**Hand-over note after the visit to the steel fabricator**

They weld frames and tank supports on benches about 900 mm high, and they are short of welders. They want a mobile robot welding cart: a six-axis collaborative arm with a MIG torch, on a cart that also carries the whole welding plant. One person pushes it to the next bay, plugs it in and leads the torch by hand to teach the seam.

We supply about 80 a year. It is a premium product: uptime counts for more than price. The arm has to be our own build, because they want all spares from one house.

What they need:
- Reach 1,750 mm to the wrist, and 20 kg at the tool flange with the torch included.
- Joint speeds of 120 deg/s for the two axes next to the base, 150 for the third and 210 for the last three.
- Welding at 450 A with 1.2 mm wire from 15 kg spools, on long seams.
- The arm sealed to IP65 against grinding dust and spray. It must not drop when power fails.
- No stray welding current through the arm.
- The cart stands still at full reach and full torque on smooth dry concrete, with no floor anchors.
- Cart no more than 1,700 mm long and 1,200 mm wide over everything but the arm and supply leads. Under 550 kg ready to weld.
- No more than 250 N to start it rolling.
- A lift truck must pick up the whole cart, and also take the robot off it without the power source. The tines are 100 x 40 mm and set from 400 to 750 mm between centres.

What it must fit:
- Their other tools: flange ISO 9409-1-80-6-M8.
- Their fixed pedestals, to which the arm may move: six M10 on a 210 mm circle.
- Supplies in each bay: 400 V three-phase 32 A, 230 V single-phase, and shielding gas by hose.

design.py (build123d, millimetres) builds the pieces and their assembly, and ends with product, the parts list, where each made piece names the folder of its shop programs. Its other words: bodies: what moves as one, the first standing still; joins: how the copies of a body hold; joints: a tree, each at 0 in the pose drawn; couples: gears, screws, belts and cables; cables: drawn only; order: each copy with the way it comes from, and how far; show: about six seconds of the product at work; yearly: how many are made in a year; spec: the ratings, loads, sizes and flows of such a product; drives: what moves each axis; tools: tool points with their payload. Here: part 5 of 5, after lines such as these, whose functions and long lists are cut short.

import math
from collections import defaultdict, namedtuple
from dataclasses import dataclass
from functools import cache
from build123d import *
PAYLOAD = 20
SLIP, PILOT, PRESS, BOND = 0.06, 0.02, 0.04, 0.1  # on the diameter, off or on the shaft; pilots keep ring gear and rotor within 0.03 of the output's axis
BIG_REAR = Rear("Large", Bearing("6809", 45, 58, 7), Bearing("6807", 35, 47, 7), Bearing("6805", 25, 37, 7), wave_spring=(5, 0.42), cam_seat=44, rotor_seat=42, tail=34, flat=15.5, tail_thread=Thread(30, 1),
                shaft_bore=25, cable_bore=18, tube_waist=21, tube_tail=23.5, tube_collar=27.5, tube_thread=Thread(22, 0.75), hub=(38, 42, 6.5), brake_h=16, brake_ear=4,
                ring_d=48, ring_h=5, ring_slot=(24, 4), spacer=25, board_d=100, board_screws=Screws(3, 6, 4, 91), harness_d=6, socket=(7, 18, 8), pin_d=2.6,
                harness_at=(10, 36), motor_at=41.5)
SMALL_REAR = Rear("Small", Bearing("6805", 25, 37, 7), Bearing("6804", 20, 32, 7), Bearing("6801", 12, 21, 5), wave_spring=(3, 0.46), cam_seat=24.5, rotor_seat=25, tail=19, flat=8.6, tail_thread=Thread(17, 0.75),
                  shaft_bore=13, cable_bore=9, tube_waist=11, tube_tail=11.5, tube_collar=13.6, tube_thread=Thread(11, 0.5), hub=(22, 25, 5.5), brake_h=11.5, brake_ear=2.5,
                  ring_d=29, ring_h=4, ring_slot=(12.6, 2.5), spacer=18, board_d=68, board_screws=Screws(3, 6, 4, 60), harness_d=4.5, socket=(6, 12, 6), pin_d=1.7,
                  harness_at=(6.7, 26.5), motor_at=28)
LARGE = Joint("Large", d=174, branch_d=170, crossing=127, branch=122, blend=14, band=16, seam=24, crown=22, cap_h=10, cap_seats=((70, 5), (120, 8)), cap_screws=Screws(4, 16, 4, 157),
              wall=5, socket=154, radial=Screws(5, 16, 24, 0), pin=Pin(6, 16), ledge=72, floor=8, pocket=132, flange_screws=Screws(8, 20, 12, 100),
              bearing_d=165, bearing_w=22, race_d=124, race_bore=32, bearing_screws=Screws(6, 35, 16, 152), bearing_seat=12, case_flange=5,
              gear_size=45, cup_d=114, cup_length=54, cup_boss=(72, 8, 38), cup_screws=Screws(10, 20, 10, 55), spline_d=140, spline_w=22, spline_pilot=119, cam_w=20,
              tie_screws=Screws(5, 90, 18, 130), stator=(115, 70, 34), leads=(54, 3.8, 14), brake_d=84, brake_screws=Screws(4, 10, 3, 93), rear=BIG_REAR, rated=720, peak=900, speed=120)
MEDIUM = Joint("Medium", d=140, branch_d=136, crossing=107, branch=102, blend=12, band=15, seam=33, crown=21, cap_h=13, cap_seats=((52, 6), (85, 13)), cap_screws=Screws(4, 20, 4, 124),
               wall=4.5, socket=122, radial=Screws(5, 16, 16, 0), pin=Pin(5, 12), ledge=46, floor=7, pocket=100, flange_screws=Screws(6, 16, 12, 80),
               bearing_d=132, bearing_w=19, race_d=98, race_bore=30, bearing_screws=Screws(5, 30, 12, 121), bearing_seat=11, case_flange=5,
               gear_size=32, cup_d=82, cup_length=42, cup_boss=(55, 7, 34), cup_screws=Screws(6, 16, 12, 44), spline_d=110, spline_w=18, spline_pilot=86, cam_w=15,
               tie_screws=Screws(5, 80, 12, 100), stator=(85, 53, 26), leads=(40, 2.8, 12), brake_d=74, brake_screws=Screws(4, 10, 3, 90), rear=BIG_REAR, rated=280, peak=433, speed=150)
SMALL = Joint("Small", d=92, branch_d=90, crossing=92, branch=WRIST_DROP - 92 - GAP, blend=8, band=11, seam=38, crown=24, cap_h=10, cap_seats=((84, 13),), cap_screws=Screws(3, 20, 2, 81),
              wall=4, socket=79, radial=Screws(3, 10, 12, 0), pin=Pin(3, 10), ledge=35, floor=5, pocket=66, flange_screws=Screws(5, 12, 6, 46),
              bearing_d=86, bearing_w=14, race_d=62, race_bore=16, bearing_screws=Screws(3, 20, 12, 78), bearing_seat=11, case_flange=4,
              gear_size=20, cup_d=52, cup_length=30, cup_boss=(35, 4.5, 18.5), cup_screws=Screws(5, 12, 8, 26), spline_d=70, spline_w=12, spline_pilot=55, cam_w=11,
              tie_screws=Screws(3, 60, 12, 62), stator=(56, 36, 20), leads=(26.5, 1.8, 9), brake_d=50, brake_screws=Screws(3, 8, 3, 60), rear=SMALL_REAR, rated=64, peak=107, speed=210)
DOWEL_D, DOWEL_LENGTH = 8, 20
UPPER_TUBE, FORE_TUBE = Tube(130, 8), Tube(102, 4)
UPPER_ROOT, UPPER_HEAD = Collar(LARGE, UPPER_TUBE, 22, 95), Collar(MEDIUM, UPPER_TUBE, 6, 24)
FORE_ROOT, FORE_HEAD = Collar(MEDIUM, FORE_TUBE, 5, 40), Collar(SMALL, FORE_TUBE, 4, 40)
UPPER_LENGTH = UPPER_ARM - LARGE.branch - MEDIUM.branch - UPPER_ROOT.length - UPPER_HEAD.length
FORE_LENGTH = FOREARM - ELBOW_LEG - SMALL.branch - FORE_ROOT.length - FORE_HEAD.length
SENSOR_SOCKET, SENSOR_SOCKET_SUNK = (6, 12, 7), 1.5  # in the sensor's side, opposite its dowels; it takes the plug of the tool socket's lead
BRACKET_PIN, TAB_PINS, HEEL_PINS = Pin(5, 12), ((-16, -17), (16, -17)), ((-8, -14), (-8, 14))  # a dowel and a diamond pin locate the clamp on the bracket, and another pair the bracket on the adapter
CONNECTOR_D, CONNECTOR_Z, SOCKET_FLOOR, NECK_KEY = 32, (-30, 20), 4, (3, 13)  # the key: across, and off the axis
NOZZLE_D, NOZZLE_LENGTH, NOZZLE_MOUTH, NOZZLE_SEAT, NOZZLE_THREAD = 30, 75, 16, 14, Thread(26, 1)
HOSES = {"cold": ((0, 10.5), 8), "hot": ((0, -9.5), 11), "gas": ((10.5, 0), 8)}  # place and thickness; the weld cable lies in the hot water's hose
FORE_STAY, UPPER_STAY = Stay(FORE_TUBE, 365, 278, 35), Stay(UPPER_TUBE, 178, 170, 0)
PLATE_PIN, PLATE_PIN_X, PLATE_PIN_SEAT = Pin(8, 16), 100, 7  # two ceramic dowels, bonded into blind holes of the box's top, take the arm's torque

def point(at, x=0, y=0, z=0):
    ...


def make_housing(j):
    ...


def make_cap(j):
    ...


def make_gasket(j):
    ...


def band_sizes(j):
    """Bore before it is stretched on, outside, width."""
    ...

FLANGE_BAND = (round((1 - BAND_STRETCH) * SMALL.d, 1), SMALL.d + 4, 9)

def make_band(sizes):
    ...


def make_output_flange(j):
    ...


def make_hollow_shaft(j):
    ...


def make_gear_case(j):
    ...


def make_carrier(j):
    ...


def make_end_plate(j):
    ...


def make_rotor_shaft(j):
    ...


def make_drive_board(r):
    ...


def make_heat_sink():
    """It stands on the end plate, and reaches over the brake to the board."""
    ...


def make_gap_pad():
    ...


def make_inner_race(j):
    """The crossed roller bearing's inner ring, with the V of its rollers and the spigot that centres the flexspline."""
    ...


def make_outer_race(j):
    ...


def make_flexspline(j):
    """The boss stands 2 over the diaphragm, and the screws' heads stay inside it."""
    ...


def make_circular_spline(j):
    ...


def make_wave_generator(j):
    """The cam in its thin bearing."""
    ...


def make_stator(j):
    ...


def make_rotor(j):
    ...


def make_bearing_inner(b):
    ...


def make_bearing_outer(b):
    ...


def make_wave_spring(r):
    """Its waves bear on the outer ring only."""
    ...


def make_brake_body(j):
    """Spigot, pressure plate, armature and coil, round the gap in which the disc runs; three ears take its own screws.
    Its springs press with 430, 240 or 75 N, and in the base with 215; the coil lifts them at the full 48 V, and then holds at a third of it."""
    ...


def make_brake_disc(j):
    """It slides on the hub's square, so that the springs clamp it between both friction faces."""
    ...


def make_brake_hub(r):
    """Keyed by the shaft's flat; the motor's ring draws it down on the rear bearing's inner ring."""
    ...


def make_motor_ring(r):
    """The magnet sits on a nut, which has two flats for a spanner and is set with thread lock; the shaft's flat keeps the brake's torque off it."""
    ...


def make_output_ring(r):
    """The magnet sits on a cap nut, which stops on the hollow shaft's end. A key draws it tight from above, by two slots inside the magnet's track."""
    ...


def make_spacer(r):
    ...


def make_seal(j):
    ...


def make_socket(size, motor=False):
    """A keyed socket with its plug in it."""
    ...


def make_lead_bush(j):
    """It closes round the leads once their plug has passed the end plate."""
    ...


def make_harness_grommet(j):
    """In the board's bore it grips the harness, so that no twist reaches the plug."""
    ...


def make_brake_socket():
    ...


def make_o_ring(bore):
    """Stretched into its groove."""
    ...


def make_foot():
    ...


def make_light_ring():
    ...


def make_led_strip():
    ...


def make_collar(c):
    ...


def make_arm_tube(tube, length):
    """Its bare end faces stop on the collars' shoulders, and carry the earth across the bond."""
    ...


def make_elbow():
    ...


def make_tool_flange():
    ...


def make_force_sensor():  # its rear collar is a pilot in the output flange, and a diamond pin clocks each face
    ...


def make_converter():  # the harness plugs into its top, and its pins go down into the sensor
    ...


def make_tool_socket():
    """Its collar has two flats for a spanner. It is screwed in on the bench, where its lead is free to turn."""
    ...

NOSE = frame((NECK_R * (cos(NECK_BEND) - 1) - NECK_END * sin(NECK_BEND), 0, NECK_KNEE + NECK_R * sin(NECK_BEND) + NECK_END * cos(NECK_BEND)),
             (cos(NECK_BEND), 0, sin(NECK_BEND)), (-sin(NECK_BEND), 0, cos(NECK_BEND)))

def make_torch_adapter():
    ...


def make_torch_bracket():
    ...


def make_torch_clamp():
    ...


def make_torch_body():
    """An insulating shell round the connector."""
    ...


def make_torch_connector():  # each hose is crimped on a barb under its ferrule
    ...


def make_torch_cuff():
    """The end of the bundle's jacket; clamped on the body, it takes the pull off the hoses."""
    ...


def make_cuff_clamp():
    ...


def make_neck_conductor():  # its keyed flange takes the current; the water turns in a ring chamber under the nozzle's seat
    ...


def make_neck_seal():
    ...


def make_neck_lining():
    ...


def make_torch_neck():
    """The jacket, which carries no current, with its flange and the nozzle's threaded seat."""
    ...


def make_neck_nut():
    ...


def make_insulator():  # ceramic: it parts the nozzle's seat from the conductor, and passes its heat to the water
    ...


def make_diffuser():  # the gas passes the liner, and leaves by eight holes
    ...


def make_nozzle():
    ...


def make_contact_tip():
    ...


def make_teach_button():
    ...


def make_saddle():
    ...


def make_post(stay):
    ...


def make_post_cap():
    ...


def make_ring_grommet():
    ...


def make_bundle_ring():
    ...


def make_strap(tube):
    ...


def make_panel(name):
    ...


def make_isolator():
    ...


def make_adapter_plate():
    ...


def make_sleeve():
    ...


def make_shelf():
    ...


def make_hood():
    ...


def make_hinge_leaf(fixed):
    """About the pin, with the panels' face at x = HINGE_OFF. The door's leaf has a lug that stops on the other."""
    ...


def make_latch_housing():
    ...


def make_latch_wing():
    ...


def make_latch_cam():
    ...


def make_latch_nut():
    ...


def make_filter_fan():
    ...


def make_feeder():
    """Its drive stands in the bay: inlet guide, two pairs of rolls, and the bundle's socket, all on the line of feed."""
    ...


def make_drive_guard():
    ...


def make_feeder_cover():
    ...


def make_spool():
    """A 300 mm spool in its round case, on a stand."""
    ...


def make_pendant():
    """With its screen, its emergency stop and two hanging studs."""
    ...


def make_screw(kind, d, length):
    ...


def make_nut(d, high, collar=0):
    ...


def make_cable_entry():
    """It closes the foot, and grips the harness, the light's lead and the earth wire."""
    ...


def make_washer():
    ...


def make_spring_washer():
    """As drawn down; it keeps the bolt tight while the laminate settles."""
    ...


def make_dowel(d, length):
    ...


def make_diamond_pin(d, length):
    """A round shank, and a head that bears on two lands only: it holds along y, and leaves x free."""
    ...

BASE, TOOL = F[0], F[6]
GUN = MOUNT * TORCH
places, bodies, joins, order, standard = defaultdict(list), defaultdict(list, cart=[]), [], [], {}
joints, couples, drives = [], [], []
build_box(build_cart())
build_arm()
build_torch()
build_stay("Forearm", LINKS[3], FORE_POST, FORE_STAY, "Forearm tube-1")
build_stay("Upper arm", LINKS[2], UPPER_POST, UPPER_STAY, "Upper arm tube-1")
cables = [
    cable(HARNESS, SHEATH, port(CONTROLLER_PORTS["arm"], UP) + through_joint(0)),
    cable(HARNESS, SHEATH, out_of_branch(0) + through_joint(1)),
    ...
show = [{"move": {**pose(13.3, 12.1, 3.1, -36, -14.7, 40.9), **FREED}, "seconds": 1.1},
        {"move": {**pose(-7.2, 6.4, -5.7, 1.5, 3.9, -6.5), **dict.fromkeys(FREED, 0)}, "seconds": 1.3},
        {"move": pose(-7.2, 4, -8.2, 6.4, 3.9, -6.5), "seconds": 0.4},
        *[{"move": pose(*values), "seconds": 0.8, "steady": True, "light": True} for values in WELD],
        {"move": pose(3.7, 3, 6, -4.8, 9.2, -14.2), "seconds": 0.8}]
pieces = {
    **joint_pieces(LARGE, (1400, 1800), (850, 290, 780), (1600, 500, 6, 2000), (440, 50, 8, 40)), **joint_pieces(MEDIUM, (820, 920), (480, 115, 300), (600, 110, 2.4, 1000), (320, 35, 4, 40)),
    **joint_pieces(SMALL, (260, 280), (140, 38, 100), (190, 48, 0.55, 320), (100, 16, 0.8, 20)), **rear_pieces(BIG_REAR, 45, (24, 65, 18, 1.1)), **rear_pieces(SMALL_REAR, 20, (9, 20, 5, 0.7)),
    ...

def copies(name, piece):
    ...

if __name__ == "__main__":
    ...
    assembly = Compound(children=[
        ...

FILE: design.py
        *copies("Fixed hinge leaf", make_hinge_leaf(True)),  # Fixed hinge leaf
        *copies("Door hinge leaf", make_hinge_leaf(False)),  # Door hinge leaf
        *copies("Hinge nut", make_nut(4, 3.2)),  # Hinge nut
        *copies("Latch housing", make_latch_housing()),  # Latch housing
        *copies("Latch wing", make_latch_wing()),  # Latch wing
        *copies("Latch cam", make_latch_cam()),  # Latch cam
        *copies("Latch nut", make_latch_nut()),  # Latch nut
        *copies("Rear panel", make_panel("Rear panel")),  # Rear panel
        *copies("Vent panel", make_panel("Vent panel")),  # Vent panel
        *copies("Filter fan", make_filter_fan()),  # Filter fan
        *copies("Pendant panel", make_panel("Pendant panel")),  # Pendant panel
        *copies("Pendant hood", make_hood()),  # Pendant hood
        *copies("Hood nut", make_nut(6, 5.2, 1.8)),  # Hood nut
        *copies("Pendant", make_pendant()),  # Pendant
        *copies("Feeder shelf", make_shelf()),  # Feeder shelf
        *copies("Wire feeder", make_feeder()),  # Wire feeder
        *copies("Feeder cover", make_feeder_cover()),  # Feeder cover
        *copies("Drive guard", make_drive_guard()),  # Drive guard
        *copies("Spool", make_spool()),  # Spool
        *copies("Isolating plate", make_isolator()),  # Isolating plate
        *copies("Adapter plate", make_adapter_plate()),  # Adapter plate
        *copies("Foot dowel", make_dowel(DOWEL_D, DOWEL_LENGTH)),  # Foot dowel
        *copies("Cable entry", make_cable_entry()),  # Cable entry
        *copies("Foot", make_foot()),  # Foot
        *copies("LED strip", make_led_strip()),  # LED strip
        *copies("Light ring", make_light_ring()),  # Light ring
        *copies("Isolating sleeve", make_sleeve()),  # Isolating sleeve
        *copies("Plate washer", make_washer()),  # Plate washer
        *copies("Spring washer", make_spring_washer()),  # Spring washer
        *copies("Plate dowel", make_dowel(PLATE_PIN.d - 2 * PILOT, PLATE_PIN.length)),  # Plate dowel
        *copies("Large housing", make_housing(LARGE)),  # Large housing
        *copies("Large stator carrier", make_carrier(LARGE)),  # Large stator carrier
        *copies("Large end plate", make_end_plate(LARGE)),  # Large end plate
        *copies("Large gear case", make_gear_case(LARGE)),  # Large gear case
        *copies("Large stator", make_stator(LARGE)),  # Large stator
        *copies("Large circular spline", make_circular_spline(LARGE)),  # Large circular spline
        *copies("Large rotor shaft", make_rotor_shaft(LARGE)),  # Large rotor shaft
        *copies("Large rotor", make_rotor(LARGE)),  # Large rotor
        *copies("Large wave generator", make_wave_generator(LARGE)),  # Large wave generator
        *copies("Large output flange", make_output_flange(LARGE)),  # Large output flange
        *copies("Large hollow shaft", make_hollow_shaft(LARGE)),  # Large hollow shaft
        *copies("Large flexspline", make_flexspline(LARGE)),  # Large flexspline
        *copies("Large inner race", make_inner_race(LARGE)),  # Large inner race
        *copies("Large brake", make_brake_body(LARGE)),  # Large brake
        *copies("Large brake disc", make_brake_disc(LARGE)),  # Large brake disc
        *copies("Base brake", make_brake_body(LARGE)),  # Base brake
        *copies("Base brake disc", make_brake_disc(LARGE)),  # Base brake disc
        *copies("Large brake hub", make_brake_hub(BIG_REAR)),  # Large brake hub
        *copies("Large wave spring", make_wave_spring(BIG_REAR)),  # Large wave spring
        *copies("Large motor ring", make_motor_ring(BIG_REAR)),  # Large motor ring
        *copies("Large output ring", make_output_ring(BIG_REAR)),  # Large output ring
        *copies("Large seal", make_seal(LARGE)),  # Large seal
        *copies("Large drive board", make_drive_board(BIG_REAR)),  # Large drive board
        *copies("Large socket", make_socket(BIG_REAR.socket)),  # Large socket
        *copies("Large motor socket", make_socket(BIG_REAR.socket, motor=True)),  # Large motor socket
        *copies("Brake socket", make_brake_socket()),  # Brake socket
        *copies("Large lead bush", make_lead_bush(LARGE)),  # Large lead bush
        *copies("Large harness grommet", make_harness_grommet(LARGE)),  # Large harness grommet
        *copies("Large outer race", make_outer_race(LARGE)),  # Large outer race
        *copies("Bearing 6809 inner", make_bearing_inner(BIG_REAR.front_bearing)),  # Bearing 6809 inner
        *copies("Bearing 6809 outer", make_bearing_outer(BIG_REAR.front_bearing)),  # Bearing 6809 outer
        *copies("Bearing 6807 inner", make_bearing_inner(BIG_REAR.rear_bearing)),  # Bearing 6807 inner
        *copies("Bearing 6807 outer", make_bearing_outer(BIG_REAR.rear_bearing)),  # Bearing 6807 outer
        *copies("Bearing 6805 inner", make_bearing_inner(BIG_REAR.inner_bearing)),  # Bearing 6805 inner
        *copies("Bearing 6805 outer", make_bearing_outer(BIG_REAR.inner_bearing)),  # Bearing 6805 outer
        *copies("Large O-ring", make_o_ring(LARGE.socket)),  # Large O-ring
        *copies("Large spacer", make_spacer(BIG_REAR)),  # Large spacer
        *copies("Heat sink", make_heat_sink()),  # Heat sink
        *copies("Gap pad", make_gap_pad()),  # Gap pad
        *copies("Medium housing", make_housing(MEDIUM)),  # Medium housing
        *copies("Medium stator carrier", make_carrier(MEDIUM)),  # Medium stator carrier
        *copies("Medium end plate", make_end_plate(MEDIUM)),  # Medium end plate
        *copies("Medium gear case", make_gear_case(MEDIUM)),  # Medium gear case
        *copies("Medium stator", make_stator(MEDIUM)),  # Medium stator
        *copies("Medium circular spline", make_circular_spline(MEDIUM)),  # Medium circular spline
        *copies("Medium rotor shaft", make_rotor_shaft(MEDIUM)),  # Medium rotor shaft
        *copies("Medium rotor", make_rotor(MEDIUM)),  # Medium rotor
        *copies("Medium wave generator", make_wave_generator(MEDIUM)),  # Medium wave generator
        *copies("Medium output flange", make_output_flange(MEDIUM)),  # Medium output flange
        *copies("Medium hollow shaft", make_hollow_shaft(MEDIUM)),  # Medium hollow shaft
        *copies("Medium flexspline", make_flexspline(MEDIUM)),  # Medium flexspline
        *copies("Medium inner race", make_inner_race(MEDIUM)),  # Medium inner race
        *copies("Medium brake", make_brake_body(MEDIUM)),  # Medium brake
        *copies("Medium brake disc", make_brake_disc(MEDIUM)),  # Medium brake disc
        *copies("Medium lead bush", make_lead_bush(MEDIUM)),  # Medium lead bush
        *copies("Medium seal", make_seal(MEDIUM)),  # Medium seal
        *copies("Medium harness grommet", make_harness_grommet(MEDIUM)),  # Medium harness grommet
        *copies("Medium outer race", make_outer_race(MEDIUM)),  # Medium outer race
        *copies("Medium O-ring", make_o_ring(MEDIUM.socket)),  # Medium O-ring
        *copies("Small housing", make_housing(SMALL)),  # Small housing
        *copies("Small stator carrier", make_carrier(SMALL)),  # Small stator carrier
        *copies("Small end plate", make_end_plate(SMALL)),  # Small end plate
        *copies("Small gear case", make_gear_case(SMALL)),  # Small gear case
        *copies("Small stator", make_stator(SMALL)),  # Small stator
        *copies("Small circular spline", make_circular_spline(SMALL)),  # Small circular spline
        *copies("Small rotor shaft", make_rotor_shaft(SMALL)),  # Small rotor shaft
        *copies("Small rotor", make_rotor(SMALL)),  # Small rotor
        *copies("Small wave generator", make_wave_generator(SMALL)),  # Small wave generator
        *copies("Small output flange", make_output_flange(SMALL)),  # Small output flange
        *copies("Small hollow shaft", make_hollow_shaft(SMALL)),  # Small hollow shaft
        *copies("Small flexspline", make_flexspline(SMALL)),  # Small flexspline
        *copies("Small inner race", make_inner_race(SMALL)),  # Small inner race
        *copies("Small brake", make_brake_body(SMALL)),  # Small brake
        *copies("Small brake disc", make_brake_disc(SMALL)),  # Small brake disc
        *copies("Small brake hub", make_brake_hub(SMALL_REAR)),  # Small brake hub
        *copies("Small wave spring", make_wave_spring(SMALL_REAR)),  # Small wave spring
        *copies("Small motor ring", make_motor_ring(SMALL_REAR)),  # Small motor ring
        *copies("Small output ring", make_output_ring(SMALL_REAR)),  # Small output ring
        *copies("Small seal", make_seal(SMALL)),  # Small seal
        *copies("Small drive board", make_drive_board(SMALL_REAR)),  # Small drive board
        *copies("Small socket", make_socket(SMALL_REAR.socket)),  # Small socket
        *copies("Small motor socket", make_socket(SMALL_REAR.socket, motor=True)),  # Small motor socket
        *copies("Small lead bush", make_lead_bush(SMALL)),  # Small lead bush
        *copies("Small harness grommet", make_harness_grommet(SMALL)),  # Small harness grommet
        *copies("Small outer race", make_outer_race(SMALL)),  # Small outer race
        *copies("Bearing 6804 inner", make_bearing_inner(SMALL_REAR.rear_bearing)),  # Bearing 6804 inner
        *copies("Bearing 6804 outer", make_bearing_outer(SMALL_REAR.rear_bearing)),  # Bearing 6804 outer
        *copies("Bearing 6801 inner", make_bearing_inner(SMALL_REAR.inner_bearing)),  # Bearing 6801 inner
        *copies("Bearing 6801 outer", make_bearing_outer(SMALL_REAR.inner_bearing)),  # Bearing 6801 outer
        *copies("Small O-ring", make_o_ring(SMALL.socket)),  # Small O-ring
        *copies("Small spacer", make_spacer(SMALL_REAR)),  # Small spacer
        *copies("Force sensor", make_force_sensor()),  # Force sensor
        *copies("Sensor socket", make_socket(SENSOR_SOCKET)),  # Sensor socket
        *copies("Tool converter", make_converter()),  # Tool converter
        *copies("Upper arm tube", make_arm_tube(UPPER_TUBE, UPPER_LENGTH)),  # Upper arm tube
        *copies("Upper arm root", make_collar(UPPER_ROOT)),  # Upper arm root
        *copies("Upper arm head", make_collar(UPPER_HEAD)),  # Upper arm head
        *copies("Forearm tube", make_arm_tube(FORE_TUBE, FORE_LENGTH)),  # Forearm tube
        *copies("Forearm root", make_collar(FORE_ROOT)),  # Forearm root
        *copies("Forearm head", make_collar(FORE_HEAD)),  # Forearm head
        *copies("Elbow", make_elbow()),  # Elbow
        *copies("Large band", make_band(band_sizes(LARGE))),  # Large band
        *copies("Medium band", make_band(band_sizes(MEDIUM))),  # Medium band
        *copies("Small band", make_band(band_sizes(SMALL))),  # Small band
        *copies("Large gasket", make_gasket(LARGE)),  # Large gasket
        *copies("Large cap", make_cap(LARGE)),  # Large cap
        *copies("Medium gasket", make_gasket(MEDIUM)),  # Medium gasket
        *copies("Medium cap", make_cap(MEDIUM)),  # Medium cap
        *copies("Small gasket", make_gasket(SMALL)),  # Small gasket
        *copies("Small cap", make_cap(SMALL)),  # Small cap
        *copies("Flange band", make_band(FLANGE_BAND)),  # Flange band
        *copies("Tool flange", make_tool_flange()),  # Tool flange
        *copies("Tool dowel", make_dowel(DOWEL_D, 12)),  # Tool dowel
        *copies("Tool socket", make_tool_socket()),  # Tool socket
        *copies("Torch body", make_torch_body()),  # Torch body
        *copies("Torch connector", make_torch_connector()),  # Torch connector
        *copies("Torch cuff", make_torch_cuff()),  # Torch cuff
        *copies("Cuff clamp", make_cuff_clamp()),  # Cuff clamp
        *copies("Torch neck", make_torch_neck()),  # Torch neck
        *copies("Neck lining", make_neck_lining()),  # Neck lining
        *copies("Neck conductor", make_neck_conductor()),  # Neck conductor
        *copies("Neck seal", make_neck_seal()),  # Neck seal
        *copies("Neck nut", make_neck_nut()),  # Neck nut
        *copies("Torch clamp", make_torch_clamp()),  # Torch clamp
        *copies("Diffuser", make_diffuser()),  # Diffuser
        *copies("Nozzle insulator", make_insulator()),  # Nozzle insulator
        *copies("Nozzle", make_nozzle()),  # Nozzle
        *copies("Contact tip", make_contact_tip()),  # Contact tip
        *copies("Torch adapter", make_torch_adapter()),  # Torch adapter
        *copies("Torch bracket", make_torch_bracket()),  # Torch bracket
        *copies("Teach button", make_teach_button()),  # Teach button
        *copies("Saddle", make_saddle()),  # Saddle
        *copies("Forearm post", make_post(FORE_STAY)),  # Forearm post
        *copies("Bundle ring", make_bundle_ring()),  # Bundle ring
        *copies("Post cap", make_post_cap()),  # Post cap
        *copies("Ring grommet", make_ring_grommet()),  # Ring grommet
        *copies("Forearm strap", make_strap(FORE_TUBE)),  # Forearm strap
        *copies("Upper arm post", make_post(UPPER_STAY)),  # Upper arm post
        *copies("Upper arm strap", make_strap(UPPER_TUBE)),  # Upper arm strap
        *copies("Bolt M10x70", make_screw("ISO4017", 10, 70)),  # Bolt M10x70
        *copies("Bolt M12x90", make_screw("ISO4017", 12, 90)),  # Bolt M12x90
        *copies("Bolt M16x110", make_screw("ISO4017", 16, 110)),  # Bolt M16x110
        *copies("Bolt M6x10", make_screw("ISO4017", 6, 10)),  # Bolt M6x10
        *copies("Bolt M6x16", make_screw("ISO4017", 6, 16)),  # Bolt M6x16
        *copies("Bolt M6x8", make_screw("ISO4017", 6, 8)),  # Bolt M6x8
        *copies("Bolt M8x12", make_screw("ISO4017", 8, 12)),  # Bolt M8x12
        *copies("Bolt M8x16", make_screw("ISO4017", 8, 16)),  # Bolt M8x16
        *copies("Button screw M3x20", make_screw("ISO7380", 3, 20)),  # Button screw M3x20
        *copies("Button screw M4x10", make_screw("ISO7380", 4, 10)),  # Button screw M4x10
        *copies("Button screw M4x12", make_screw("ISO7380", 4, 12)),  # Button screw M4x12
        *copies("Button screw M4x16", make_screw("ISO7380", 4, 16)),  # Button screw M4x16
        *copies("Button screw M4x20", make_screw("ISO7380", 4, 20)),  # Button screw M4x20
        *copies("Button screw M6x10", make_screw("ISO7380", 6, 10)),  # Button screw M6x10
        *copies("Button screw M6x16", make_screw("ISO7380", 6, 16)),  # Button screw M6x16
        *copies("Button screw M8x16", make_screw("ISO7380", 8, 16)),  # Button screw M8x16
        *copies("Cap screw M10x16", make_screw("ISO4762", 10, 16)),  # Cap screw M10x16
        *copies("Cap screw M10x20", make_screw("ISO4762", 10, 20)),  # Cap screw M10x20
        *copies("Cap screw M10x25", make_screw("ISO4762", 10, 25)),  # Cap screw M10x25
        *copies("Cap screw M12x40", make_screw("ISO4762", 12, 40)),  # Cap screw M12x40
        *copies("Cap screw M3x20", make_screw("ISO4762", 3, 20)),  # Cap screw M3x20
        *copies("Cap screw M3x6", make_screw("ISO4762", 3, 6)),  # Cap screw M3x6
        *copies("Cap screw M3x60", make_screw("ISO4762", 3, 60)),  # Cap screw M3x60
        *copies("Cap screw M3x8", make_screw("ISO4762", 3, 8)),  # Cap screw M3x8
        *copies("Cap screw M4x10", make_screw("ISO4762", 4, 10)),  # Cap screw M4x10
        *copies("Cap screw M4x30", make_screw("ISO4762", 4, 30)),  # Cap screw M4x30
        *copies("Cap screw M5x12", make_screw("ISO4762", 5, 12)),  # Cap screw M5x12
        *copies("Cap screw M5x20", make_screw("ISO4762", 5, 20)),  # Cap screw M5x20
        *copies("Cap screw M5x30", make_screw("ISO4762", 5, 30)),  # Cap screw M5x30
        *copies("Cap screw M5x80", make_screw("ISO4762", 5, 80)),  # Cap screw M5x80
        *copies("Cap screw M5x90", make_screw("ISO4762", 5, 90)),  # Cap screw M5x90
        *copies("Cap screw M6x16", make_screw("ISO4762", 6, 16)),  # Cap screw M6x16
        *copies("Cap screw M6x25", make_screw("ISO4762", 6, 25)),  # Cap screw M6x25
        *copies("Cap screw M6x35", make_screw("ISO4762", 6, 35)),  # Cap screw M6x35
        *copies("Cap screw M8x20", make_screw("ISO4762", 8, 20)),  # Cap screw M8x20
        *copies("Diamond pin 3x10", make_diamond_pin(*SMALL.pin)),  # Diamond pin 3x10
        *copies("Diamond pin 5x12", make_diamond_pin(*BRACKET_PIN)),  # Diamond pin 5x12
        *copies("Diamond pin 8x20", make_diamond_pin(DOWEL_D, DOWEL_LENGTH)),  # Diamond pin 8x20
        *copies("Dowel 3x10", make_dowel(3, 10)),  # Dowel 3x10
        *copies("Dowel 4x12", make_dowel(4, 12)),  # Dowel 4x12
        *copies("Dowel 5x12", make_dowel(5, 12)),  # Dowel 5x12
        *copies("Dowel 6x16", make_dowel(6, 16)),  # Dowel 6x16
        *copies("Sunk screw M3x10", make_screw("ISO10642", 3, 10)),  # Sunk screw M3x10
        *copies("Sunk screw M5x16", make_screw("ISO10642", 5, 16)),  # Sunk screw M5x16
        *copies("Sunk screw M6x20", make_screw("ISO10642", 6, 20)),  # Sunk screw M6x20
    ])

product = {
    "name": "Mobile collaborative welding robot on a caster cart",
    "yearly": 80,
    "pieces": pieces,
    "bodies": dict(bodies),
    "joins": joins,
    "joints": joints,
    "couples": couples,
    "drives": drives,
    "tools": [{"on": "Tool flange-1", "at": point(TOOL), "payload_kg": PAYLOAD}],
    "cables": cables,
    "order": order,
    "show": show,
    "spec": {"grams": 450000, "mates": [["Tool flange-1", "PCD 80"], ["Foot-1", "PCD 210"]],
             "flows": [{"of": "argon", "bar": 0.5, "in": point(GUN, *HOSES["gas"][0], CONNECTOR_Z[0]), "out": point(GUN * NOSE, 6, 0, NOZZLE_LENGTH - 7)},
                       {"of": "water", "bar": 4, **{end: point(GUN, *HOSES[hose][0], CONNECTOR_Z[0]) for end, hose in (("in", "cold"), ("out", "hot"))}}]},
}
